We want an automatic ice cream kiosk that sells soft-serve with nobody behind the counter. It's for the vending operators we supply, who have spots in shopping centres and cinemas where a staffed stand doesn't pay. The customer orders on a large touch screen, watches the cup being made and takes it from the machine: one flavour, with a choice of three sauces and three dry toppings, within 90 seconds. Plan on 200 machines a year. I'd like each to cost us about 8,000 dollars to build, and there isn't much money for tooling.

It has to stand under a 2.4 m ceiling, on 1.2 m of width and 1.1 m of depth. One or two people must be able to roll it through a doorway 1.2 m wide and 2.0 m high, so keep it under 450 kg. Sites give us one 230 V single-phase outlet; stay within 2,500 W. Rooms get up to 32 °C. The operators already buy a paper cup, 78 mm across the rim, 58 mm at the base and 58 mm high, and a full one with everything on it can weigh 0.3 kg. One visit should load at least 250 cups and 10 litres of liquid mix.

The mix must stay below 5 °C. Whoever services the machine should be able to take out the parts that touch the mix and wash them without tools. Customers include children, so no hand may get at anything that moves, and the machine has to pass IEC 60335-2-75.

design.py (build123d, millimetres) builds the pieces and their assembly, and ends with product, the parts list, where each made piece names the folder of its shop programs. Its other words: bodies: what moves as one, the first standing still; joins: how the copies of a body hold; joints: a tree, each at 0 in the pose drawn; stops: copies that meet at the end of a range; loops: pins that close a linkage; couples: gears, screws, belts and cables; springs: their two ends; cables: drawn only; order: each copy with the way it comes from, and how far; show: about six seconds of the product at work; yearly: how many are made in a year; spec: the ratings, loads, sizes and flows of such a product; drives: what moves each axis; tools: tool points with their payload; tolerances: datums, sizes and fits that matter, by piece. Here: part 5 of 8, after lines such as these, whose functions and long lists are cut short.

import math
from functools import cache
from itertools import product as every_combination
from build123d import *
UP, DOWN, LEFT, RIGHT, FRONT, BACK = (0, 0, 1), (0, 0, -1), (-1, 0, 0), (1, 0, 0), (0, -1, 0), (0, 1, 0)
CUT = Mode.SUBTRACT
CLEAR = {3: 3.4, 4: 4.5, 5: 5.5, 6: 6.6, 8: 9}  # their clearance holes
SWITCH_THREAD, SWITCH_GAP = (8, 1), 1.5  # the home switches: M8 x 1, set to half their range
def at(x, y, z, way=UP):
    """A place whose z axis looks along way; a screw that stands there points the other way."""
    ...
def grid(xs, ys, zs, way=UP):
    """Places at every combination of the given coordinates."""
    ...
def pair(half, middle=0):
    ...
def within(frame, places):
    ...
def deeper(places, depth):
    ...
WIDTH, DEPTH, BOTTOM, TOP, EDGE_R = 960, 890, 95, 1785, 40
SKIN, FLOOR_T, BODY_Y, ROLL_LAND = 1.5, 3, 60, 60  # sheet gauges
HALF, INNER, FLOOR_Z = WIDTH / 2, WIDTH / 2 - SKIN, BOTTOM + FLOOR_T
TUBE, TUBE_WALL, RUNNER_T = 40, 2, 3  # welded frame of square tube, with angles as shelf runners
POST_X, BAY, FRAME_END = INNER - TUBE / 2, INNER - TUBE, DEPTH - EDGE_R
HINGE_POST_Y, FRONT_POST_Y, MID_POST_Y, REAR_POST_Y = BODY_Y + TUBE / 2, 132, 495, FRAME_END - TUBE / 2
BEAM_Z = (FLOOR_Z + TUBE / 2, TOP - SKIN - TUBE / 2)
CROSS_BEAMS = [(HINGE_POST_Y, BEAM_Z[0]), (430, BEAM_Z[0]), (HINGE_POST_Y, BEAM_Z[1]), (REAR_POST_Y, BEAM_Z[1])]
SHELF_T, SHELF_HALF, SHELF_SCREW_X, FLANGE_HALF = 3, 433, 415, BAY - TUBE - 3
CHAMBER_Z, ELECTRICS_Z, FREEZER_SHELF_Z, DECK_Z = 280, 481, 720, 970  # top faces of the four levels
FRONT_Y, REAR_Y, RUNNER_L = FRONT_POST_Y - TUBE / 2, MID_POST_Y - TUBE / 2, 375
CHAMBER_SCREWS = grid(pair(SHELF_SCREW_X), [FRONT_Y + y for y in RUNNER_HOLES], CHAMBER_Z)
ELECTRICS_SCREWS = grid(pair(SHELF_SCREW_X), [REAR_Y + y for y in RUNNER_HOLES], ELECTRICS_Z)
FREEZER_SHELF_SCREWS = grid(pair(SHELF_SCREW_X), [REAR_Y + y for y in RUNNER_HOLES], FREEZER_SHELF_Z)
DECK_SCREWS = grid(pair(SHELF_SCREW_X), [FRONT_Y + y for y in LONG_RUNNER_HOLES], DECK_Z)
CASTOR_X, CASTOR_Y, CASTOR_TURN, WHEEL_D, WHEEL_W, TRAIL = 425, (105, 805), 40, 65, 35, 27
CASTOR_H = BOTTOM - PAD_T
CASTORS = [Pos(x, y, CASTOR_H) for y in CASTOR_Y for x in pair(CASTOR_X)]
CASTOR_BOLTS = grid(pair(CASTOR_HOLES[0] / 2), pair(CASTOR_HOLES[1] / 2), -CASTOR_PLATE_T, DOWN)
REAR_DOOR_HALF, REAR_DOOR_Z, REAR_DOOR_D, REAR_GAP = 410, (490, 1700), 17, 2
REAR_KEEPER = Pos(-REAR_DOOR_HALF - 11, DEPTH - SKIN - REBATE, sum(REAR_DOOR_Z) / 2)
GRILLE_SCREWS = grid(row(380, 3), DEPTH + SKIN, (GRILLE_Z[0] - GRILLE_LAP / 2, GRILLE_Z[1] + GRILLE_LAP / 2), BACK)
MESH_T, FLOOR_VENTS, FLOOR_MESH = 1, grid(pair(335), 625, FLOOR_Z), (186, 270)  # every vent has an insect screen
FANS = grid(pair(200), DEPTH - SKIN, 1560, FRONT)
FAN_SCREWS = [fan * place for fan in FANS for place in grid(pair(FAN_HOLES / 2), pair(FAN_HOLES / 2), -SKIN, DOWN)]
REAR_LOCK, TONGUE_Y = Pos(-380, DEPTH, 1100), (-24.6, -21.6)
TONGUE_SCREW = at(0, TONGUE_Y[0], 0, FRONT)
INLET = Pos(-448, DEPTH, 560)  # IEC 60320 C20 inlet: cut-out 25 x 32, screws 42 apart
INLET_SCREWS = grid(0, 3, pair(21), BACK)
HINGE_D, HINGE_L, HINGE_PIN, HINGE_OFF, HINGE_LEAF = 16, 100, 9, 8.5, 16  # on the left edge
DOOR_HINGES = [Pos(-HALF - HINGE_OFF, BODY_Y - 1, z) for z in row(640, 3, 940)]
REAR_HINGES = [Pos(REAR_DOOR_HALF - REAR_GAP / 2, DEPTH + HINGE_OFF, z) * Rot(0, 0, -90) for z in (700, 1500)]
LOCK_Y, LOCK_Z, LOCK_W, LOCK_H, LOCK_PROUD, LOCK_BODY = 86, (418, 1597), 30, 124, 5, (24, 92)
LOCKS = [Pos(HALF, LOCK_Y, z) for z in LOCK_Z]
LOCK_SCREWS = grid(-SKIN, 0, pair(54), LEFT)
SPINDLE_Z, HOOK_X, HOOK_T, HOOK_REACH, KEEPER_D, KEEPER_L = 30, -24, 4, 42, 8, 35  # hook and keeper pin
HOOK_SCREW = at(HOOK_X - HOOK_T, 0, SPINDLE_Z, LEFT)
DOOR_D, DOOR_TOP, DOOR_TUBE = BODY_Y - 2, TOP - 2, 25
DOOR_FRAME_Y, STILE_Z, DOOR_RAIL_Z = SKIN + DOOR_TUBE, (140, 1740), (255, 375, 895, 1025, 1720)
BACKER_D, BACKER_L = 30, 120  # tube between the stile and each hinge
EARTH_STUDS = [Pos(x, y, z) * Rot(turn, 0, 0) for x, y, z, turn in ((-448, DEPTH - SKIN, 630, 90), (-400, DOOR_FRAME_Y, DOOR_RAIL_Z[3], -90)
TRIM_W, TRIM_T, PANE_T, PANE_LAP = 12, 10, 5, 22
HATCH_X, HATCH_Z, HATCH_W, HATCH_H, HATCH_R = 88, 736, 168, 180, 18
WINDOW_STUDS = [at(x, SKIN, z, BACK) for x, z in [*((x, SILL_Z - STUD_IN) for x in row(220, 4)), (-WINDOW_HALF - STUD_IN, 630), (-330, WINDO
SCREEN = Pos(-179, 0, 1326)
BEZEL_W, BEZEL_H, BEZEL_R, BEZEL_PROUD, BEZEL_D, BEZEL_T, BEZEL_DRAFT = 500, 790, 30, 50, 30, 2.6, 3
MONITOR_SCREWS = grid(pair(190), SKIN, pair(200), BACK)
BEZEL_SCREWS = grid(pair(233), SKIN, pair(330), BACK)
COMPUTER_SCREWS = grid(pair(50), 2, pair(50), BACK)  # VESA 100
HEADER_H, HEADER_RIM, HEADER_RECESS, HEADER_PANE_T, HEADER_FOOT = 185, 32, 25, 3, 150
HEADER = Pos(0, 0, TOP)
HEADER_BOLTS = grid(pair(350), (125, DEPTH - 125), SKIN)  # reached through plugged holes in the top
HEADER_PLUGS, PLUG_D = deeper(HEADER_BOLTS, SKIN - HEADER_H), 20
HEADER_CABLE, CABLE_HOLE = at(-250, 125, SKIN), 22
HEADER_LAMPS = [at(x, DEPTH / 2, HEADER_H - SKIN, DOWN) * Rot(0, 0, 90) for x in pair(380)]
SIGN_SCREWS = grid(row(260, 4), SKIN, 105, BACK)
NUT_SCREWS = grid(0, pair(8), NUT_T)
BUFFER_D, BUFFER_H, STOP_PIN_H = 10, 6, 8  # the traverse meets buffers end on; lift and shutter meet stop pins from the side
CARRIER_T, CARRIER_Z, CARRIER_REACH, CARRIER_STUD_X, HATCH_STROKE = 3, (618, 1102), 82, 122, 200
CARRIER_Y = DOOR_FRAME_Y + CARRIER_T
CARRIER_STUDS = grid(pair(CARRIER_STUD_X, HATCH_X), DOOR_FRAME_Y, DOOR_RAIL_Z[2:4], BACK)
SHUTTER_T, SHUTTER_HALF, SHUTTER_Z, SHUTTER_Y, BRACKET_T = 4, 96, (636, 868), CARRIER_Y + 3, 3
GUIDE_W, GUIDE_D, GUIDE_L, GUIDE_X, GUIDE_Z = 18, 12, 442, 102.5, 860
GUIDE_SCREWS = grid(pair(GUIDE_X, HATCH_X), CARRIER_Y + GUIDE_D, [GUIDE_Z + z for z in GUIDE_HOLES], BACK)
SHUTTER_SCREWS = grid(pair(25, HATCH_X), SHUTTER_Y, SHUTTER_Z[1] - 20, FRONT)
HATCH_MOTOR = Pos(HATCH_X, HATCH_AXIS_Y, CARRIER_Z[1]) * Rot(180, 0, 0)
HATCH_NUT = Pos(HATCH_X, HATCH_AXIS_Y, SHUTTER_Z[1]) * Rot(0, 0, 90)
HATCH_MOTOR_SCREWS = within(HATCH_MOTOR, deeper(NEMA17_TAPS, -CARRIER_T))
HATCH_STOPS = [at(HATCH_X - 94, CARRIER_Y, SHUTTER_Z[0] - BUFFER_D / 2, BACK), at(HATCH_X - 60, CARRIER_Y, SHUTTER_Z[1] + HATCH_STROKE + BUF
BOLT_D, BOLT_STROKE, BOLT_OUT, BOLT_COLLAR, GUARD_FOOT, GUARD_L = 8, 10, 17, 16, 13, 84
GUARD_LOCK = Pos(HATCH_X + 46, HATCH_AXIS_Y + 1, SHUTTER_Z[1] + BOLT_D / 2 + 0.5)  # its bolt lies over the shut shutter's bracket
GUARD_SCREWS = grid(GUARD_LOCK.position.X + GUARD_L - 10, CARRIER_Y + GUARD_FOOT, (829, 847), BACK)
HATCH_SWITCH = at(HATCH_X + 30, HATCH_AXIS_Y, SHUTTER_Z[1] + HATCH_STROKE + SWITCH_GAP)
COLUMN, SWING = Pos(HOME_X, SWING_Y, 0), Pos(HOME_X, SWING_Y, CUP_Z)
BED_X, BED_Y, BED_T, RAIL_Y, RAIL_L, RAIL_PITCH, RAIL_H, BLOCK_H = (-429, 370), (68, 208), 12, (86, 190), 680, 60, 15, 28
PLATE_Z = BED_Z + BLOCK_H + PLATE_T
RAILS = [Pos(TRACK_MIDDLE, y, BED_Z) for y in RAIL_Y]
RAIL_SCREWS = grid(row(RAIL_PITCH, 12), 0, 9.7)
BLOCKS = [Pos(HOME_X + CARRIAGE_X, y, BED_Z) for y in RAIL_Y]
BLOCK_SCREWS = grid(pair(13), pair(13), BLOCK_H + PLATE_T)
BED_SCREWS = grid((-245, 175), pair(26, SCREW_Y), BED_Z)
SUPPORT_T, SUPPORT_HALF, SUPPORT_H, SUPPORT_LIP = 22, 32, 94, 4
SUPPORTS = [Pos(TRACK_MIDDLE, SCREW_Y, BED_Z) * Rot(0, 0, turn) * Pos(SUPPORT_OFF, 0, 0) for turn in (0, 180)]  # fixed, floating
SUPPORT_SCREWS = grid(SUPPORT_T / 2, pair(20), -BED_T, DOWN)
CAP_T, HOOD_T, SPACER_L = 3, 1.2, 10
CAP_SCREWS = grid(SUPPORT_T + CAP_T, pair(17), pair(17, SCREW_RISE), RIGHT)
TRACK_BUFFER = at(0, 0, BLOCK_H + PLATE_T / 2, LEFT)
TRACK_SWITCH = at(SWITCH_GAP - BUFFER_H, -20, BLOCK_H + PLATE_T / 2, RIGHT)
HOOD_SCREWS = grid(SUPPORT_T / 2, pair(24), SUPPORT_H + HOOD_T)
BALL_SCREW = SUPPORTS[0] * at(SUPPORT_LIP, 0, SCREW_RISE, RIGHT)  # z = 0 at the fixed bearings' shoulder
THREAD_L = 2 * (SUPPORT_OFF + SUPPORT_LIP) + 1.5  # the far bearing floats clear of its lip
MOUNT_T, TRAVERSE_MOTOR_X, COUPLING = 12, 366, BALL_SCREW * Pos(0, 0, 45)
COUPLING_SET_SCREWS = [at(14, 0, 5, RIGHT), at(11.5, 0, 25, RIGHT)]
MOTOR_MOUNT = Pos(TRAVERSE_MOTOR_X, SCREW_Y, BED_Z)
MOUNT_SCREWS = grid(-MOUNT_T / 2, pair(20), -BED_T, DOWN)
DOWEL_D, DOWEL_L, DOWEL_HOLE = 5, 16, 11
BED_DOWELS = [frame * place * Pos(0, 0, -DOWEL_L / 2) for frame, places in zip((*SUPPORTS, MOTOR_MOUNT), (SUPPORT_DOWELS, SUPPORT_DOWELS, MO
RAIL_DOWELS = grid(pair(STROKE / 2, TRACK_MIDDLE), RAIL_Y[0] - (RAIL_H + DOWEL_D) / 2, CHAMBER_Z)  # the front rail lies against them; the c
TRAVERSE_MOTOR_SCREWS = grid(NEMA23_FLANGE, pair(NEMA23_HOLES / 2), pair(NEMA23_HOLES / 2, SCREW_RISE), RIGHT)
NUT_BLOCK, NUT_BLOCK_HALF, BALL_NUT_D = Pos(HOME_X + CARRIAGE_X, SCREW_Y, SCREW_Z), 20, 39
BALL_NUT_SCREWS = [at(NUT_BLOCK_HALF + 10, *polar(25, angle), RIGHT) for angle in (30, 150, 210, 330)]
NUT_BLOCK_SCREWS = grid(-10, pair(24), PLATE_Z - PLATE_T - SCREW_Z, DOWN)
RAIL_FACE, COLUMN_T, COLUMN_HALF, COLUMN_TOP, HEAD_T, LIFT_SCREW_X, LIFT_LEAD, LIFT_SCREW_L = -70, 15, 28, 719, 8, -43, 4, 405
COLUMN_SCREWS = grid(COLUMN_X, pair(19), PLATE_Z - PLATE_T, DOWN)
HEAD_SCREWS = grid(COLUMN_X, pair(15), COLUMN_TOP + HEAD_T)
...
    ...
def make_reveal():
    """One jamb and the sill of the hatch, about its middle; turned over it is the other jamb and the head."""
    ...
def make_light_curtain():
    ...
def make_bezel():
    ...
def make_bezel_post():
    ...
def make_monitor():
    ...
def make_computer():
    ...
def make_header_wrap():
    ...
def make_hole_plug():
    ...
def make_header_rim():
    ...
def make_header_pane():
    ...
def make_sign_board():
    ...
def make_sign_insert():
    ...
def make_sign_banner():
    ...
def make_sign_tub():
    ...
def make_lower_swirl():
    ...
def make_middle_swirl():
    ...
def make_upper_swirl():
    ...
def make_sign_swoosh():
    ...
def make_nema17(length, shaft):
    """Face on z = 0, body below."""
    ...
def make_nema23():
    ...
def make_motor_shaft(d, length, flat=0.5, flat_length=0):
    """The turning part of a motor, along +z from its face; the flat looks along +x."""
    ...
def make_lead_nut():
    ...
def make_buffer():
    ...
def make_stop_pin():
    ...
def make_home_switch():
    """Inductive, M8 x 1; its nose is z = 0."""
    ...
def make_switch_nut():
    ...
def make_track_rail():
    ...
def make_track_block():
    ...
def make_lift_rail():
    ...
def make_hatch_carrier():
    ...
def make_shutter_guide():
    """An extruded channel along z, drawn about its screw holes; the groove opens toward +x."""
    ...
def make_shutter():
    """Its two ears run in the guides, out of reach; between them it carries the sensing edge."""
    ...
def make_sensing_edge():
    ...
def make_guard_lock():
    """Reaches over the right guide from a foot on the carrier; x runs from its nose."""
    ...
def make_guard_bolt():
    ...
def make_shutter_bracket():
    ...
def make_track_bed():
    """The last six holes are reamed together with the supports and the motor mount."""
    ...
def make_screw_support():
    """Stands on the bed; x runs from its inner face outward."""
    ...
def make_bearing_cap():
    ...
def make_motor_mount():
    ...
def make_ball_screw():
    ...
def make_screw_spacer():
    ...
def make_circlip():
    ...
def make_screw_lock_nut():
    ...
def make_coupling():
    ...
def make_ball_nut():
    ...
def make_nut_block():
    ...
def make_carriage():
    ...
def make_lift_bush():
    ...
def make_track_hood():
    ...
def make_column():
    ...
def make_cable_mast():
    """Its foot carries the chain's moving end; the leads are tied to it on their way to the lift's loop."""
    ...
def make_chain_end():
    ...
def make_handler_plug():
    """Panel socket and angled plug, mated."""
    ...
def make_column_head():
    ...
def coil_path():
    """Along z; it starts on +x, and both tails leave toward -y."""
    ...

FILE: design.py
def make_chamber_floor():
    with BuildPart() as floor:
        fold([(LINER_Y + 3, CHAMBER_Z), (CHAMBER_FRONT, CHAMBER_Z), (CHAMBER_FRONT, CHAMBER_Z - 40)], SHELF_T, "x", pair(SHELF_HALF))
        holes(CHAMBER_SCREWS, CLEAR[5], SHELF_T)
        clinch_holes(BED_SCREWS, 5, SHELF_T, BED_T)
        clinch_holes(within(DOOR_SWITCH, DOOR_SWITCH_SCREWS), 4, SHELF_T, 13)
        drum(DOOR_SWITCH * ALONG, 9, SHELF_T, CUT)
        holes([Pos(*FLOOR_CABLES[:2], CHAMBER_Z), HANDLER_PLUG, DRIP_TRAY * TRAY_DRAIN], CABLE_HOLE, SHELF_T)
        clinch_holes(within(HANDLER_PLUG, PLUG_SCREWS) + within(FIXED_END, CHAIN_SCREWS), 3, SHELF_T, 2)
    return floor.part

def make_chamber_liner():
    under, axis = DECK_Z - SHELF_T, FREEZER.position.Z
    with BuildPart() as liner:
        fold([(SHELF_HALF, FRONT_Y), (SHELF_HALF, LINER_Y), (-SHELF_HALF, LINER_Y), (-SHELF_HALF, FRONT_Y)], SKIN, "z", (CHAMBER_Z, under - RUNNER_T - 4))
        block(pair(FLANGE_HALF), (LINER_Y - SKIN, LINER_Y), (CHAMBER_Z, under))  # props the deck
        prism(panel(pair(9, PAN_DRAIN.position.X), pair(24, DRAIN_HOSE_Z), 9), "y", (LINER_Y - SKIN, LINER_Y), CUT)
        prism(panel(pair(HEAD_HALF + 2), (axis + HEAD_Z[0] - 2, axis + HEAD_Z[1] + 2), 10), "y", (LINER_Y - SKIN, LINER_Y), CUT)
    return liner.part


def make_deck():
    under, sheet = DECK_Z - SHELF_T, (DECK_Z - SHELF_T, DECK_Z)
    funnel = FUNNEL.position
    with BuildPart() as deck:
        fold([(FRONT_Y, DECK_Z + 50), (FRONT_Y, under), (FRAME_END - 2, under), (FRAME_END - 2, DECK_Z + 25)], SHELF_T, "x", pair(SHELF_HALF))
        holes(DECK_SCREWS, CLEAR[5], SHELF_T)
        holes([STOP_BUTTON], 22.4, SHELF_T)
        clinch_holes(within(REAR_SWITCH, DOOR_SWITCH_SCREWS), 4, SHELF_T, 13)
        drum(REAR_SWITCH * ALONG, 9, SHELF_T, CUT)
        holes([CUPS], CHUTE_D + 9, SHELF_T)  # clears the chute's weld
        holes([CUPS * DROP_MOTOR], 36, SHELF_T)
        holes([ACTUATOR], 16, SHELF_T)
        holes([SAUCE_PLATE], 23, SHELF_T)
        holes(grid(*DECK_CABLES[:2], DECK_Z), DECK_CABLES[2], SHELF_T)
        holes([OUTLET], LAGGING_D + 2, SHELF_T)
        prism(Pos(funnel.X, funnel.Y) * panel(pair(FUNNEL_HALF + 1), pair(FUNNEL_SIDE + 1), 1), "z", sheet, CUT)
        clinch_holes(within(CUPS, CUP_BASE_SCREWS) + within(STORE, STORE_SCREWS) + within(SAUCES, SAUCE_RACK_SCREWS), 5, 2 * SHELF_T)
        clinch_holes(within(TOPPINGS, RACK_SCREWS) + within(FUNNEL, FUNNEL_SCREWS) + within(ACTUATOR, ACTUATOR_SCREWS) + within(SAUCE_PLATE, SAUCE_PLATE_SCREWS), 4, 3 * SHELF_T)
        holes([lamp * screw for lamp in (*CHAMBER_LAMPS, UV_LAMP) for screw in LAMP_SCREWS], 3, SHELF_T, 2)
    return deck.part


# ---------------------------------------------------------------- electrics


def make_lamp(width, height):
    with BuildPart() as lamp:
        block(pair(LAMP_L / 2), pair(width / 2), (0, 2))
        prism(outline([(-width / 2, 2), (width / 2, 2), (width / 2, height, width / 2), (-width / 2, height, width / 2)]), "x", pair(LAMP_L / 2 - 14))
        holes(LAMP_SCREWS, CLEAR[3], 2)
    return lamp.part


def make_stop_button():
    with BuildPart() as button:
        turned([(0, -45), (11, -45), (11, 0), (14.5, 0), (14.5, 8), (9, 8), (9, 18), (20, 18), (20, 30, 8), (0, 30)])
    return button.part


def make_button_nut():
    return ring(30, 22, 6)


def make_door_switch():
    with BuildPart() as switch:
        prism(panel(pair(28), pair(12), 3), "y", (-13, 0))
        holes(DOOR_SWITCH_SCREWS, CLEAR[4], 13)
    return switch.part


def make_door_magnet():
    rail = DOOR_FRAME_Y - CHAMBER_FRONT
    with BuildPart() as magnet:
        prism(panel(pair(28), pair(12), 3), "y", (rail, rail + MAGNET_FOOT))
        prism(panel(pair(13), pair(12), 3), "y", (rail, -18))  # 5 to 8 from the switch, whose sure range is 10
        drum(MAGNET_STUDS, CLEAR[4], MAGNET_FOOT, CUT)
        drum(MAGNET_STUDS, 6, 1.2, CUT)
    return magnet.part


def make_din_rail():
    side = [(13.5, 0), (13.5, DIN_H - 1), (17.5, DIN_H - 1), (17.5, DIN_H), (12.5, DIN_H), (12.5, 1)]
    with BuildPart() as rail:
        prism(Pos(DIN_Y, ELECTRICS_Z) * outline(side + [(-u, v) for u, v in side[::-1]]), "x", DIN_X)
        holes(DIN_SCREWS, CLEAR[4], 1)
    return rail.part


def din_place(name):
    before = list(DIN_UNITS)[: list(DIN_UNITS).index(name)]
    return Pos(DIN_X[0] + 20 + sum(DIN_UNITS[other][0] + 2 for other in before), DIN_Y, ELECTRICS_Z)


def make_din_unit(name):
    """A device that clips over the rail's lips, with terminal shoulders at both ends."""
    width, height = DIN_UNITS[name]
    side = [(17.5, DIN_H), (17.5, DIN_H - 1), (16, DIN_H - 1), (16, 3), (45, 3), (45, 0.7 * height), (24, 0.7 * height), (24, height)]
    with BuildPart() as unit:
        prism(outline(side + [(-u, v) for u, v in side[::-1]]), "x", (0, width))
    return unit.part


def footed_box(width, length, height, screws):
    with BuildPart() as unit:
        block(pair(width / 2), pair(length / 2 + 13), (0, 2))
        block(pair(width / 2), pair(length / 2), (2, height))
        block(pair(6), pair(length / 2 - 12), (height, height + 9))  # plug-in terminals
        holes(screws, CLEAR[4], 2)
    return unit.part


def make_stepper_driver():
    return footed_box(34, 98, 67, DRIVER_SCREWS)


def make_inverter():
    return footed_box(72, 142, 125, INVERTER_SCREWS)


def make_power_supply():
    with BuildPart() as supply:
        block(pair(107.5), pair(57.5), (0, 30))
        block((-107.5, -90), pair(50), (16, 30), CUT)
        holes(SUPPLY_SCREWS, 4, 4, SHELF_T)
    return supply.part


def make_cable_duct():
    with BuildPart() as duct:
        prism(Pos(DUCT_Y, ELECTRICS_Z) * outline([(-20, 0), (20, 0), (20, 25), (18, 25), (18, 2), (-18, 2), (-18, 25), (-20, 25)]), "x", DUCT_X)
        holes(DUCT_SCREWS, CLEAR[4], 2)
    return duct.part


def make_output_board():
    with BuildPart() as board:
        block(pair(BOARD_L / 2), pair(BOARD_W / 2), (0, BOARD_T))
        holes(BOARD_SCREWS, 3.2, BOARD_T)
    return board.part


# ---------------------------------------------------------------- where the copies stand


def nuts_behind(screws, grip):
    """Places on the far face of what the screws pass."""
    return [screw * Pos(0, 0, -grip) * Rot(180, 0, 0) for screw in screws]


def nuts_under(screws, top):
    """Places on the underside of a shelf."""
    return [at(screw.position.X, screw.position.Y, top - SHELF_T, DOWN) for screw in screws]


def on_each(frames, places):
    return [frame * place for frame in frames for place in places]


def runner_pair(y, length, top):
    z = top - SHELF_T - RUNNER_T
    return [Pos(-BAY, y, z), Pos(BAY, y + length, z) * Rot(0, 0, 180)]


def across_door(heights):
    return [Pos(-BAY, SKIN + DOOR_TUBE / 2, z) * Rot(0, 90, 0) for z in heights]


HALF_TURN = (Location(), Rot(0, 0, 180))
SWIVELS = [castor * Rot(0, 0, CASTOR_TURN) for castor in CASTORS]
HATCH_HALVES = [Pos(HATCH_X, 0, HATCH_Z) * Rot(0, turn, 0) for turn in (0, 180)]
SWITCHES = [(SUPPORTS[0] * TRACK_SWITCH, SUPPORT_T + BUFFER_H - SWITCH_GAP), (COLUMN * LIFT_SWITCH, COLUMN_T + SLIDER_H - SWITCH_GAP), (SWING * SWING_SWITCH, LEDGE_T), (HATCH_SWITCH, CARRIER_Z[1] - HATCH_SWITCH.position.Z)]
SCREW_BEARINGS = [BALL_SCREW * Pos(0, 0, z) for z in (0, BEARINGS["6002"][2], -THREAD_L - BEARINGS["6002"][2])]
SWING_BEARINGS = [SWING * Pos(0, 0, z) for z in (HOUSING_Z[0], HOUSING_Z[1] - SEAL_H - BEARINGS["6902"][2])]
SPIN_BEARINGS = [SWING * SPINDLE * Pos(0, 0, ARM_FLOOR - k * BEARINGS["688"][2]) for k in (2, 1)]
TRAVERSE_MOTOR = BALL_SCREW * Pos(0, 0, TRAVERSE_MOTOR_X - BALL_SCREW.position.X) * Rot(180, 0, 0)
BARREL = FREEZER * Location(Plane((0, 0, 0), x_dir=UP, z_dir=BACK))
COIL = BARREL * Pos(0, 0, COIL_START)
COIL_ENDS = [COIL * Location(Plane(coil_path() @ t, x_dir=(way, 0, 0), z_dir=FRONT)) for t, way in ((0, 1), (1, -1))]
EXPANSION_VALVE = COIL_ENDS[1] * Pos(0, 0, COIL_TAIL - 10)
PUMP_GEARS = [STORE * PUMP * at(0, PUMP_Y[1] - PUMP_GEAR_W + PUMP_PLAY / 2, z, BACK) for z in (PUMP_OFF, -PUMP_OFF)]
PUMP_PORTS = [STORE * PUMP * Pos(x, PUMP_TUBE_Y, PUMP_SOCKET_Z) for x in pair(PUMP_PORT_X)]
MIX_MOTORS = [STORE * PUMP * PUMP_MOTOR, STORE * AGITATOR * Pos(0, 0, BOSS_FOOT)]
GLAND = STORE * Pos(*PROBE_AT, TANK_FLOOR)
CYLINDER_CAP = BARREL * Pos(0, 0, BARREL_L - CAP_IN)
LEVEL_PROBE = GLAND * Pos(0, 0, -48)
BLADES = [FREEZER * Rot(0, turn, 0) for turn in (0, 180)]
MAGAZINE = CUPS * TURRET
CLAMP_NUTS = deeper(WINDOW_STUDS, -PANE_T - SKIN)
PUMPS_ON_RACK = within(SAUCES, SAUCE_PUMPS)
RUNNERS = [*(f"Runner-{k}" for k in range(1, 7)), "Deck runner-1", "Deck runner-2"]
RUNNER_SCREWS = [[screw for screw in level if side * screw.position.X > 0] for level in (CHAMBER_SCREWS, ELECTRICS_SCREWS, FREEZER_SHELF_SCREWS, DECK_SCREWS) for side in (-1, 1)]
CLINCH_NUTS = [  # the sheet that they are pressed into, thread, places
    *[(name, 5, nuts_behind(some, SHELF_T + RUNNER_T)) for name, some in zip(RUNNERS, RUNNER_SCREWS)],
    ("Roof", 6, within(HEADER, nuts_behind(HEADER_BOLTS, 2 * SKIN))),
    ("Rear skin", 4, nuts_behind(GRILLE_SCREWS, 2 * SKIN)),
    ("Rear skin", 3, within(INLET, nuts_behind(INLET_SCREWS, 3 + SKIN))),
    ("Hatch carrier", 4, nuts_behind(GUIDE_SCREWS, GUIDE_D + CARRIER_T) + nuts_behind(HATCH_STOPS, CARRIER_T) + nuts_behind(GUARD_SCREWS, GUARD_FOOT + CARRIER_T)),
    ("Shutter bracket", 4, nuts_behind(SHUTTER_SCREWS, SHUTTER_T + BRACKET_T)),
    ("Chamber floor", 5, nuts_under(BED_SCREWS, CHAMBER_Z)),
    ("Chamber floor", 3, nuts_under(within(HANDLER_PLUG, PLUG_SCREWS) + within(FIXED_END, CHAIN_SCREWS), CHAMBER_Z)),
    ("Cable mast", 3, within(COLUMN * MOVING_END, nuts_behind(CHAIN_SCREWS, 2 + MAST_T))),
    ("Chamber floor", 4, within(DOOR_SWITCH, nuts_behind(DOOR_SWITCH_SCREWS, 13 + SHELF_T))),
    ("Electrics shelf", 4, nuts_under(DIN_SCREWS + DUCT_SCREWS + on_each(DRIVERS, DRIVER_SCREWS) + within(INVERTER, INVERTER_SCREWS), ELECTRICS_Z)),
    ("Electrics shelf", 4, nuts_behind(COVER_SCREWS, SKIN + SHELF_T)),
    ("Freezer shelf", 6, nuts_under(within(FREEZER, FREEZER_BED_SCREWS), FREEZER_SHELF_Z)),
    ("Freezer shelf", 4, nuts_under(on_each([*SOLENOIDS, REGULATOR], SOLENOID_SCREWS), FREEZER_SHELF_Z)),
    ("Deck", 5, nuts_under(within(CUPS, CUP_BASE_SCREWS) + within(STORE, STORE_SCREWS) + within(SAUCES, SAUCE_RACK_SCREWS), DECK_Z)),
    ("Deck", 4, nuts_under(within(TOPPINGS, RACK_SCREWS) + within(FUNNEL, FUNNEL_SCREWS) + within(ACTUATOR, ACTUATOR_SCREWS) + within(SAUCE_PLATE, SAUCE_PLATE_SCREWS), DECK_Z)),
    ("Deck", 4, within(REAR_SWITCH, nuts_behind(DOOR_SWITCH_SCREWS, 13 + SHELF_T))),
    ("Topping rack", 4, on_each(CANISTERS, nuts_behind(AUGER_MOTOR_SCREWS, 3 + RACK_T))),
    ("Sauce rack", 4, on_each(PUMPS_ON_RACK, nuts_behind(SAUCE_PUMP_SCREWS, 2 + RACK_T))),
]

PLACES = {
    **{f"Clinch nut M{d}": [place for _, thread, places in CLINCH_NUTS if thread == d for place in places] for d in CLINCH},
    "Side beam": grid(pair(POST_X), BODY_Y, BEAM_Z, BACK),
    "Cross beam": [at(-BAY, y, z, RIGHT) for y, z in CROSS_BEAMS],
    "Post": grid(pair(POST_X), (FRONT_POST_Y, MID_POST_Y, REAR_POST_Y), FLOOR_Z + TUBE) + grid(-POST_X, HINGE_POST_Y, FLOOR_Z + TUBE),
    "Runner": runner_pair(FRONT_Y, RUNNER_L, CHAMBER_Z) + runner_pair(REAR_Y, RUNNER_L, ELECTRICS_Z) + runner_pair(REAR_Y, RUNNER_L, FREEZER_SHELF_Z),
    "Deck runner": runner_pair(FRONT_Y, FRAME_END - FRONT_Y, DECK_Z),
    "Castor pad": CASTORS,
    "Castor plate": CASTORS,
    "Braked fork": SWIVELS[:2],
    "Castor fork": SWIVELS[2:],
    "Castor wheel": on_each(SWIVELS, [at(TRAIL, 0, WHEEL_D / 2 - CASTOR_H, BACK)]),
    "Hinge pin": DOOR_HINGES + REAR_HINGES,
    "Hinge socket": DOOR_HINGES + REAR_HINGES,
    "Clinch stud": WINDOW_STUDS + within(REAR_MAGNET, MAGNET_STUDS),
    "Door switch": [DOOR_SWITCH, REAR_SWITCH],
    "Door magnet": [DOOR_SWITCH, REAR_MAGNET],
    "Weld stud": EARTH_STUDS + within(DOOR_SWITCH, MAGNET_STUDS),
    "Earth lock washer": deeper(EARTH_STUDS, -1),
    "Earth lug": deeper(EARTH_STUDS, -1.5),
    "Stud nut": CLAMP_NUTS + deeper(EARTH_STUDS, -2.3) + on_each([DOOR_SWITCH, REAR_MAGNET], deeper(MAGNET_STUDS, -MAGNET_FOOT)),
    "Carrier stud": CARRIER_STUDS,
    "Carrier nut": deeper(CARRIER_STUDS, -CARRIER_T),
    "Sign insert": within(HEADER, deeper(SIGN_SCREWS, SKIN)),
    "Cable grommet": [Pos(*FLOOR_CABLES[:2], CHAMBER_Z), Pos(*DECK_CABLES[:2], DECK_Z)],
    "Skin grommet": [HEADER * HEADER_CABLE * Pos(0, 0, -SKIN), BAFFLE_CABLES],
    "Floor screen": FLOOR_VENTS,
    "Fan screen": FANS,
    "Fan": deeper(FANS, -MESH_T),
    "Lock case": LOCKS,
    "Lock handle": LOCKS,
    "Lock spindle": LOCKS,
    "Lock hook": LOCKS,
    "Keeper pin": [at(INNER, LOCK_Y - HOOK_REACH, z + SPINDLE_Z, LEFT) for z in LOCK_Z],
    "Keeper lug": [Pos(INNER - KEEPER_L + 1.5, LOCK_Y - HOOK_REACH, z + SPINDLE_Z) for z in LOCK_Z],
    "Door cheek": [Pos(x, 0, 0) for x in (-HALF, INNER)],
    "Door stile": grid(pair(POST_X), SKIN + DOOR_TUBE / 2, STILE_Z[0]),
    "Door rail": across_door(DOOR_RAIL_Z),
    "Hinge backer": [Pos(-POST_X, DOOR_FRAME_Y + BACKER_D / 2, hinge.position.Z + (HINGE_L / 2 - BACKER_L) / 2) for hinge in DOOR_HINGES],
    "Reveal": HATCH_HALVES,
    "Light curtain": HATCH_HALVES,
    "Shutter guide": [Pos(HATCH_X + side * GUIDE_X, CARRIER_Y, GUIDE_Z) * Rot(0, 90 + side * 90, 0) for side in (-1, 1)],
    "Bezel post": [SCREEN * place for place in nuts_behind(BEZEL_SCREWS, SKIN)],
    "Header rim": [HEADER * Pos(x, 0, 0) for x in (-HALF, HALF - HEADER_RECESS)],
    "Header pane": [HEADER * Pos(x, 0, 0) for x in (HEADER_RECESS - HALF, HALF - HEADER_RECESS - HEADER_PANE_T)],
    "Hole plug": within(HEADER, HEADER_PLUGS),
    "Header lamp": within(HEADER, HEADER_LAMPS),
    "Buffer": on_each(SUPPORTS, [TRACK_BUFFER]),
    "Stop pin": within(COLUMN, LIFT_STOPS) + HATCH_STOPS,
    "Home switch": [place for place, _ in SWITCHES],
    "Switch nut": [place * Pos(0, 0, face) for place, face in SWITCHES],
    "Track rail": RAILS,
    "Dowel": BED_DOWELS + RAIL_DOWELS,
    "Chain end": [FIXED_END, COLUMN * MOVING_END],
    "Track block": BLOCKS,
    "Screw support": SUPPORTS,
    "Screw bearing inner": SCREW_BEARINGS,
    "Screw bearing outer": SCREW_BEARINGS,
    "Swing bearing inner": SWING_BEARINGS,
    "Swing bearing outer": SWING_BEARINGS,
    "Spin bearing inner": SPIN_BEARINGS,
    "Spin bearing outer": SPIN_BEARINGS,
    "Beater disc": [FREEZER * Pos(0, y, 0) for y in RING_Y[1:]],
    "Beater helix": [BARREL * Pos(0, 0, RING_Y[0]) * Rot(0, 0, HELIX_START + turn) for turn in (0, 180)],
    "Scraper": BLADES,
    "Scraper pin": on_each(BLADES, deeper(SCRAPER_SEATS, SCRAPER_PIN_L + RING_FLAT - SCRAPER_BACK)),
    "Scraper spring": on_each(BLADES, SCRAPER_SEATS),
    "Stud": within(FREEZER, deeper(STUDS, END_PLATE_T - STUD_L)) + within(STORE * PUMP, deeper(PUMP_STUDS, TANK_T + PUMP_STUD_IN - STUD_L)),
    "Hand nut": within(FREEZER, deeper(STUDS, -HEAD_FLANGE)) + within(STORE * PUMP, deeper(PUMP_STUDS, -PUMP_Y[1] - PUMP_COVER_T)),
    "Valve seal": [FREEZER * VALVE * Pos(0, 0, z) for z in (PISTON_SEAL_Z, NOZZLE_SEAL_Z)],
    "Tray end": [DRIP_TRAY * turn * Pos(DRIP_TRAY_L / 2, 0, 0) for turn in HALF_TURN],
    "Pan end": [Pos(x, 0, FREEZER_SHELF_Z) for x in pair(FLANGE_HALF - 6)],
    "Drain tube": deeper([PAN_DRAIN, DRIP_TRAY * TRAY_DRAIN * Pos(0, 0, TRAY_T)], DRAIN_L),
    "Hose clip": [OUTLET * Pos(0, 0, 2), INLET_MOUTH * Pos(0, 0, -2 - CLIP_W)],
    "Solenoid valve": SOLENOIDS,
    "Condenser nut": within(CONDENSER, nuts_behind(CONDENSER_BOLTS, 2 + FLOOR_T)),
    "Store side": within(STORE, HALF_TURN),
    "Side foam": within(STORE, HALF_TURN),
    "Relief valve": [STORE * PUMP * RELIEF_VALVE, FREEZER * BLEED_VALVE],
    "Pump shim": within(STORE * PUMP, PUMP_STUDS),
    "Mix seal": [STORE * PUMP * at(0, PUMP_Y[0], PUMP_OFF, BACK), STORE * AGITATOR * Pos(0, 0, BOSS_TOP - SEAL_H)],
    "Cup post": [CUPS * Pos(x, y, CUP_PLATE_T) for x, y in CUP_POSTS],
    "Drop cam": within(CUPS, CAMS),
    "Spider": [MAGAZINE * Pos(0, 0, z) for z in SPIDER_Z],
    "Cup tube": [MAGAZINE * Pos(x, y, CUP_FLOOR_Z + 1) for x, y in CUP_TUBES],

    "Tube collar": [MAGAZINE * Pos(x, y, SPIDER_Z[1] + SPIDER_T) for x, y in CUP_TUBES],
    "Cup stack": [MAGAZINE * Pos(x, y, CUP_FLOOR_Z) for x, y in CUP_TUBES[1:]],
    "Canister": CANISTERS,
    "Canister lid": on_each(CANISTERS, [Pos(0, RACK_L / 2, CANISTER_H - AUGER_RISE)]),
    "Spout": CANISTERS,
    "Flap": CANISTERS,
    "Auger": on_each(CANISTERS, [Pos(0, AUGER_HUB_Y[0] + 7.5, 0) * Rot(90, 0, -90)]),
    "Auger hub": CANISTERS,
    "Auger motor": CANISTERS,
    "Auger motor shaft": on_each(CANISTERS, [Pos(0, RACK_BACK, 0) * Rot(90, 0, 0)]),
    "Funnel": within(FUNNEL, HALF_TURN),
    "Funnel wall": within(FUNNEL, HALF_TURN),
    "Sauce bottle": within(SAUCES, grid(BOTTLE_X, BOTTLE_Y, 0)),
    "Sauce pump": PUMPS_ON_RACK,
    "Sauce tube": [SAUCE_PLATE * Pos(x, y, SAUCE_TUBE_UP - SAUCE_TUBE_L) for x, y in SAUCE_TUBES],
    "Chamber lamp": CHAMBER_LAMPS,
    "Stepper driver": DRIVERS,
    "Standoff": on_each(BOARDS, deeper(BOARD_SCREWS, BOARD_T + STANDOFF_L)),
    "Output board": BOARDS,
}

SCREWS = {  # A2 stainless; those on the handler, the beater and the motors go in with thread lock, which is not drawn
    "Castor bolt": ("ISO4017 M8x12", on_each(CASTORS, CASTOR_BOLTS)),
    "Grille screw": ("ISO7380 M4x6", GRILLE_SCREWS),
    "Fan screw": ("ISO7380 M4x12", FAN_SCREWS),
    "Inlet screw": ("ISO7380 M3x8", within(INLET, INLET_SCREWS)),
    "Lock screw": ("ISO4762 M4x5", on_each(LOCKS, LOCK_SCREWS)),
    "Hook screw": ("ISO7380 M5x12", on_each(LOCKS, [HOOK_SCREW])),
    "Tongue screw": ("ISO7380 M5x10", [REAR_LOCK * TONGUE_SCREW]),
    "Monitor screw": ("ISO7380 M5x10", within(SCREEN, MONITOR_SCREWS)),
    "Computer screw": ("ISO7380 M4x10", within(SCREEN, COMPUTER_SCREWS)),
    "Bezel screw": ("ISO7380 M4x12", within(SCREEN, BEZEL_SCREWS)),
    "Header bolt": ("ISO4762 M6x10", within(HEADER, HEADER_BOLTS)),
    "Sign screw": ("ISO7380 M4x6", within(HEADER, SIGN_SCREWS)),
    "Guide screw": ("ISO7380 M4x20", GUIDE_SCREWS),
    "Shutter screw": ("ISO7380 M4x10", SHUTTER_SCREWS),
    "Guard lock screw": ("ISO7380 M4x20", GUARD_SCREWS),
    "Hatch nut screw": ("ISO4762 M3x8", within(HATCH_NUT, NUT_SCREWS)),
    "Hatch motor screw": ("ISO4762 M3x6", HATCH_MOTOR_SCREWS),
    "Rail screw": ("ISO4762 M4x20", on_each(RAILS, RAIL_SCREWS)),
    "Block screw": ("ISO4762 M4x14", on_each(BLOCKS, BLOCK_SCREWS)),
    "Bed screw": ("ISO4762 M5x20", BED_SCREWS),
    "Support screw": ("ISO10642 M6x25", on_each(SUPPORTS, SUPPORT_SCREWS) + within(MOTOR_MOUNT, MOUNT_SCREWS)),
    "Bearing cap screw": ("ISO4762 M4x10", within(SUPPORTS[0], CAP_SCREWS)),
    "Hood screw": ("ISO7380 M4x8", on_each(SUPPORTS, HOOD_SCREWS)),
    "Traverse motor screw": ("ISO4762 M5x16", within(MOTOR_MOUNT, TRAVERSE_MOTOR_SCREWS)),
    "Coupling set screw": ("ISO4026 M4x8", within(COUPLING, COUPLING_SET_SCREWS)),
    "Ball nut screw": ("ISO4762 M5x20", within(NUT_BLOCK, BALL_NUT_SCREWS)),
    "Nut block screw": ("ISO4762 M5x20", within(NUT_BLOCK, NUT_BLOCK_SCREWS)),
    "Column screw": ("ISO4762 M6x25", within(COLUMN, COLUMN_SCREWS)),
    "Column head screw": ("ISO4762 M5x20", within(COLUMN, HEAD_SCREWS)),
    "Mast screw": ("ISO7380 M4x8", within(COLUMN, MAST_SCREWS)),
    "Chain screw": ("ISO7380 M3x8", on_each(PLACES["Chain end"], CHAIN_SCREWS)),
    "Plug screw": ("ISO7380 M3x8", within(HANDLER_PLUG, PLUG_SCREWS)),
    "Lift motor screw": ("ISO4762 M3x12", within(COLUMN, LIFT_MOTOR_SCREWS)),
    "Lift rail screw": ("ISO4762 M3x10", within(COLUMN, LIFT_RAIL_SCREWS)),
    "Slider screw": ("ISO4762 M3x8", within(SWING, SLIDER_SCREWS)),
    "Housing screw": ("ISO10642 M4x12", within(SWING, HOUSING_SCREWS)),
    "Lift nut screw": ("ISO4762 M3x10", within(SWING * LIFT_NUT, NUT_SCREWS)),
    "Swing motor screw": ("ISO10642 M3x8", within(SWING, SWING_MOTOR_SCREWS)),
    "Pinion set screw": ("ISO4026 M3x4", [SWING * Pos(0, PINION_Y, 0) * PINION_SET_SCREW]),
    "Wheel set screw": ("ISO4026 M4x8", [SWING * WHEEL_SET_SCREW]),
    "Flag screw": ("ISO4762 M4x6", [SWING * FLAG_SCREW]),
    "Arm screw": ("ISO4762 M4x16", within(SWING, ARM_SCREWS)),
    "Arm lid screw": ("ISO7380 M3x8", within(SWING, LID_SCREWS)),
    "Cup sensor screw": ("ISO7380 M3x10", within(SWING * CUP_SENSOR, CUP_SENSOR_SCREWS)),
    "Spin motor screw": ("ISO7380 M3x6", within(SWING, SPIN_MOTOR_SCREWS)),
    "Motor pulley set screw": ("ISO4026 M3x6", within(SWING, PULLEY_SET_SCREWS[:1])),
    "Spindle pulley set screw": ("ISO4026 M3x4", within(SWING, PULLEY_SET_SCREWS[1:])),
    "Holder screw": ("ISO10642 M4x16", [SWING * SPINDLE]),
    "Socket bolt": ("ISO4017 M8x20", [FREEZER * SOCKET_SCREW]),
    "Reducer bolt": ("ISO4017 M8x16", within(FREEZER, REDUCER_BOLTS)),
    "Freezer bolt": ("ISO4017 M6x12", within(FREEZER, FREEZER_BED_SCREWS)),
    "Nozzle screw": ("SLIM M4x12", within(FREEZER * VALVE, NOZZLE_SCREWS)),
    "Pivot screw": ("KNOB M6x40", [FREEZER * PIVOT_SEAT * Pos(0, 0, PIVOT_L + PIVOT_WASHER_T)]),
    "Solenoid screw": ("ISO7380 M4x8", on_each([*SOLENOIDS, REGULATOR], SOLENOID_SCREWS)),
    "Actuator screw": ("THUMB M4x10", within(ACTUATOR, ACTUATOR_SCREWS)),
    "Condenser bolt": ("ISO4017 M8x16", within(CONDENSER, CONDENSER_BOLTS)),
    "Store screw": ("ISO7380 M5x8", within(STORE, STORE_SCREWS)),
    "Pump mount screw": ("ISO4017 M4x12", within(STORE * PUMP, PUMP_MOUNT_SCREWS)),
    "Pump motor screw": ("ISO10642 M3x35", within(MIX_MOTORS[0], deeper(MIX_MOTOR_TAPS, -PUMP_MOUNT_L))),
    "Agitator motor screw": ("ISO4762 M4x8", within(MIX_MOTORS[1], AGITATOR_SCREWS)),
    "Lower post screw": ("ISO10642 M3x10", within(CUPS, LOWER_POST_SCREWS)),
    "Upper post screw": ("ISO10642 M3x10", within(CUPS, UPPER_POST_SCREWS)),
    "Drop motor screw": ("ISO10642 M3x6", within(CUPS, DROP_MOTOR_SCREWS)),
    "Drop set screw": ("ISO4026 M3x5", [CUPS * DROP_PINION * DROP_SET_SCREW]),
    "Turret motor screw": ("ISO10642 M4x8", within(CUPS * TURRET_MOTOR, deeper(TURRET_MOTOR_TAPS, -CUP_PLATE_T))),
    "Slewing ring screw": ("ISO7380 M4x12", within(MAGAZINE * Pos(0, 0, CUP_FLOOR_Z), SLEW_SCREWS)),
    "Spider screw": ("ISO4762 M4x25", within(MAGAZINE * Pos(0, 0, SPIDER_Z[0]), SPIDER_SCREWS)),
    "Cup base screw": ("ISO7380 M5x10", within(CUPS, CUP_BASE_SCREWS)),
    "Topping rack screw": ("ISO7380 M4x8", within(TOPPINGS, RACK_SCREWS)),
    "Flap screw": ("ISO7380 M3x10", on_each(CANISTERS, [FLAP_SCREW])),
    "Auger motor screw": ("ISO7380 M4x8", on_each(CANISTERS, AUGER_MOTOR_SCREWS)),
    "Funnel screw": ("ISO7380 M4x8", within(FUNNEL, FUNNEL_SCREWS)),
    "Sauce rack screw": ("ISO7380 M5x8", within(SAUCES, SAUCE_RACK_SCREWS)),
    "Sauce pump screw": ("ISO7380 M4x8", on_each(PUMPS_ON_RACK, SAUCE_PUMP_SCREWS)),
    "Sauce plate screw": ("ISO7380 M4x10", within(SAUCE_PLATE, SAUCE_PLATE_SCREWS)),
    "Lamp screw": ("ISO4762 M3x5", on_each([*CHAMBER_LAMPS, UV_LAMP], LAMP_SCREWS)),
    "Door switch screw": ("ISO7380 M4x20", on_each(PLACES["Door switch"], DOOR_SWITCH_SCREWS)),
    "Mounting rail screw": ("ISO7380 M4x8", DIN_SCREWS + DUCT_SCREWS),
    "Driver screw": ("ISO7380 M4x8", on_each(DRIVERS, DRIVER_SCREWS) + within(INVERTER, INVERTER_SCREWS)),
    "Supply screw": ("ISO7380 M4x6", within(SUPPLY, SUPPLY_SCREWS)),
    "Board screw": ("ISO7380 M3x6", on_each(BOARDS, BOARD_SCREWS)),
    "Cover screw": ("ISO7380 M4x8", COVER_SCREWS),
    "Electrics shelf screw": ("ISO7380 M5x10", ELECTRICS_SCREWS),
    "Freezer shelf screw": ("ISO7380 M5x10", FREEZER_SHELF_SCREWS),
    "Chamber screw": ("ISO7380 M5x10", CHAMBER_SCREWS),
    "Deck screw": ("ISO7380 M5x10", DECK_SCREWS),
}


def screws(name):
    size, places = SCREWS[name]
    return [place * make_screw(size) for place in places]


if __name__ == "__main__":
    assembly = Compound(children=[
        Location() * make_floor(),  # Floor-1
        *[place * make_side_beam() for place in PLACES["Side beam"]],  # Side beam
        *[place * make_cross_beam() for place in PLACES["Cross beam"]],  # Cross beam
        *[place * make_post() for place in PLACES["Post"]],  # Post
        *[place * make_runner() for place in PLACES["Runner"]],  # Runner
        *[place * make_deck_runner() for place in PLACES["Deck runner"]],  # Deck runner
        Location() * make_left_panel(),  # Left panel-1
        Location() * make_right_panel(),  # Right panel-1
        Location() * make_roof(),  # Roof-1
        Location() * make_rear_skin(),  # Rear skin-1
        *[place * make_castor_pad() for place in PLACES["Castor pad"]],  # Castor pad
        *[place * make_castor_plate() for place in PLACES["Castor plate"]],  # Castor plate
        *[place * make_castor_fork(True) for place in PLACES["Braked fork"]],  # Braked fork
        *[place * make_castor_fork(False) for place in PLACES["Castor fork"]],  # Castor fork
        *[place * make_castor_wheel() for place in PLACES["Castor wheel"]],  # Castor wheel
        *[place * make_hinge_pin_half() for place in PLACES["Hinge pin"]],  # Hinge pin
        *[place * make_hinge_socket_half() for place in PLACES["Hinge socket"]],  # Hinge socket
        *[place * make_weld_stud(4, 12) for place in PLACES["Weld stud"]],  # Weld stud
        *[place * ring(8, 4.3, 0.5) for place in PLACES["Earth lock washer"]],  # Earth lock washer
        *[place * make_earth_lug() for place in PLACES["Earth lug"]],  # Earth lug
        *[place * make_clinch_stud() for place in PLACES["Clinch stud"]],  # Clinch stud
        *[place * make_weld_stud(5, 10) for place in PLACES["Carrier stud"]],  # Carrier stud
        *[place * make_flange_nut() for place in PLACES["Carrier nut"]],  # Carrier nut
        *[place * make_clinch_nut(3) for place in PLACES["Clinch nut M3"]],  # Clinch nut M3
        *[place * make_clinch_nut(4) for place in PLACES["Clinch nut M4"]],  # Clinch nut M4
        *[place * make_clinch_nut(5) for place in PLACES["Clinch nut M5"]],  # Clinch nut M5
        *[place * make_clinch_nut(6) for place in PLACES["Clinch nut M6"]],  # Clinch nut M6
        *[place * make_sign_insert() for place in PLACES["Sign insert"]],  # Sign insert
        *[place * make_cable_grommet(CABLE_HOLE, SHELF_T) for place in PLACES["Cable grommet"]],  # Cable grommet
        *[place * make_cable_grommet(CABLE_HOLE, SKIN) for place in PLACES["Skin grommet"]],  # Skin grommet
        *[place * make_nut(4) for place in PLACES["Stud nut"]],  # Stud nut
        Location() * make_grille(),  # Grille-1
        Location() * make_insect_screen(),  # Insect screen-1
        *[place * make_floor_screen() for place in PLACES["Floor screen"]],  # Floor screen
        *[place * make_fan_screen() for place in PLACES["Fan screen"]],  # Fan screen
        INLET * make_inlet(),  # Mains inlet-1
        Pos(0, DEPTH, sum(REAR_DOOR_Z) / 2) * Rot(90, 0, 0) * make_rear_door(),  # Rear door-1
        *[place * make_fan() for place in PLACES["Fan"]],  # Fan
        REAR_LOCK * make_cam_lock_body(),  # Cam lock body-1
        REAR_LOCK * make_cam_lock_barrel(),  # Cam lock barrel-1
        REAR_LOCK * make_cam_lock_tongue(),  # Cam lock tongue-1
        REAR_LOCK * make_cam_lock_nut(),  # Cam lock nut-1
        REAR_KEEPER * make_rear_keeper(),  # Rear keeper-1
        *[place * make_lock_case() for place in PLACES["Lock case"]],  # Lock case
        *[place * make_lock_handle() for place in PLACES["Lock handle"]],  # Lock handle
        *[place * make_lock_spindle() for place in PLACES["Lock spindle"]],  # Lock spindle
        *[place * make_lock_hook() for place in PLACES["Lock hook"]],  # Lock hook
        Location() * make_door_skin(),  # Door skin-1
        *[place * make_door_cheek() for place in PLACES["Door cheek"]],  # Door cheek
        *[place * make_door_stile() for place in PLACES["Door stile"]],  # Door stile
        *[place * make_door_rail() for place in PLACES["Door rail"]],  # Door rail
        *[place * make_hinge_backer() for place in PLACES["Hinge backer"]],  # Hinge backer
        *[place * make_keeper_pin() for place in PLACES["Keeper pin"]],  # Keeper pin
        *[place * make_keeper_lug() for place in PLACES["Keeper lug"]],  # Keeper lug
        *[place * make_reveal() for place in PLACES["Reveal"]],  # Reveal
        *[place * make_light_curtain() for place in PLACES["Light curtain"]],  # Light curtain
        Location() * make_window_pane(),  # Window pane-1
        Location() * make_window_clamp(),  # Window clamp-1
        Location() * make_window_trim(),  # Window trim-1
        Location() * make_hatch_frame(),  # Hatch frame-1
        SCREEN * make_monitor(),  # Monitor-1
        SCREEN * make_computer(),  # Computer-1
        SCREEN * Pos(0, BEZEL_D - BEZEL_PROUD, 0) * Rot(90, 0, 0) * make_bezel(),  # Bezel-1
        *[place * make_bezel_post() for place in PLACES["Bezel post"]],  # Bezel post
        *[place * make_door_magnet() for place in PLACES["Door magnet"]],  # Door magnet
        Location() * make_hatch_carrier(),  # Hatch carrier-1
        *[place * make_shutter_guide() for place in PLACES["Shutter guide"]],  # Shutter guide
        Location() * make_shutter(),  # Shutter-1
        Location() * make_sensing_edge(),  # Sensing edge-1
        GUARD_LOCK * make_guard_lock(),  # Guard lock-1
        GUARD_LOCK * make_guard_bolt(),  # Guard bolt-1
        Location() * make_shutter_bracket(),  # Shutter bracket-1
        HATCH_MOTOR * make_nema17(34, 8),  # Hatch motor-1
        HATCH_MOTOR * make_motor_shaft(8, 250),  # Hatch lead screw-1
        HATCH_NUT * make_lead_nut(),  # Hatch nut-1
        HEADER * make_header_wrap(),  # Header wrap-1
        *[place * make_header_rim() for place in PLACES["Header rim"]],  # Header rim
        *[place * make_header_pane() for place in PLACES["Header pane"]],  # Header pane
        *[place * make_hole_plug() for place in PLACES["Hole plug"]],  # Hole plug
        *[place * make_lamp(24, 14) for place in PLACES["Header lamp"]],  # Header lamp
        HEADER * make_sign_board(),  # Sign board-1
        HEADER * make_sign_banner(),  # Sign banner-1
        HEADER * make_sign_tub(),  # Sign tub-1
        HEADER * make_lower_swirl(),  # Lower swirl-1
        HEADER * make_middle_swirl(),  # Middle swirl-1
        HEADER * make_upper_swirl(),  # Upper swirl-1
        HEADER * make_sign_swoosh(),  # Sign swoosh-1
        *[place * make_buffer() for place in PLACES["Buffer"]],  # Buffer
        *[place * make_stop_pin() for place in PLACES["Stop pin"]],  # Stop pin
        *[place * make_home_switch() for place in PLACES["Home switch"]],  # Home switch
        *[place * make_switch_nut() for place in PLACES["Switch nut"]],  # Switch nut
        Location() * make_track_bed(),  # Track bed-1
        *[place * make_pin(DOWEL_D, DOWEL_L) for place in PLACES["Dowel"]],  # Dowel
        *[place * make_chain_end() for place in PLACES["Chain end"]],  # Chain end
        HANDLER_PLUG * make_handler_plug(),  # Handler plug-1
        *[place * make_track_rail() for place in PLACES["Track rail"]],  # Track rail
        *[place * make_track_block() for place in PLACES["Track block"]],  # Track block
        *[place * make_screw_support() for place in PLACES["Screw support"]],  # Screw support
        *[place * make_inner_ring("6002") for place in PLACES["Screw bearing inner"]],  # Screw bearing inner
        *[place * make_outer_ring("6002") for place in PLACES["Screw bearing outer"]],  # Screw bearing outer
        SUPPORTS[0] * make_bearing_cap(),  # Bearing cap-1
        BALL_SCREW * make_ball_screw(),  # Ball screw-1
        NUT_BLOCK * make_ball_nut(),  # Ball nut-1
        BALL_SCREW * Pos(0, 0, SUPPORT_T - SUPPORT_LIP) * make_screw_spacer(),  # Screw spacer-1
        BALL_SCREW * Pos(0, 0, SUPPORT_T - SUPPORT_LIP + SPACER_L) * make_screw_lock_nut(),  # Screw lock nut-1
        BALL_SCREW * Pos(0, 0, -THREAD_L - 10.05) * make_circlip(),  # Circlip-1
        COUPLING * make_coupling(),  # Coupling-1
        MOTOR_MOUNT * make_motor_mount(),  # Motor mount-1
        TRAVERSE_MOTOR * make_nema23(),  # Traverse motor-1
        TRAVERSE_MOTOR * make_motor_shaft(8, 21, 0.5, 15),  # Traverse rotor-1
        Location() * make_track_hood(),  # Track hood-1
        COLUMN * make_carriage(),  # Carriage-1
        NUT_BLOCK * make_nut_block(),  # Nut block-1
        COLUMN * make_column(),  # Column-1
        COLUMN * make_column_head(),  # Column head-1
        COLUMN * make_cable_mast(),  # Cable mast-1
        COLUMN * make_lift_rail(),  # Lift rail-1
        COLUMN * Pos(LIFT_SCREW_X, 0, PLATE_Z) * make_lift_bush(),  # Lift bush-1
        COLUMN * LIFT_MOTOR * make_nema17(48, 8),  # Lift motor-1
        COLUMN * LIFT_MOTOR * make_motor_shaft(8, LIFT_SCREW_L),  # Lift lead screw-1
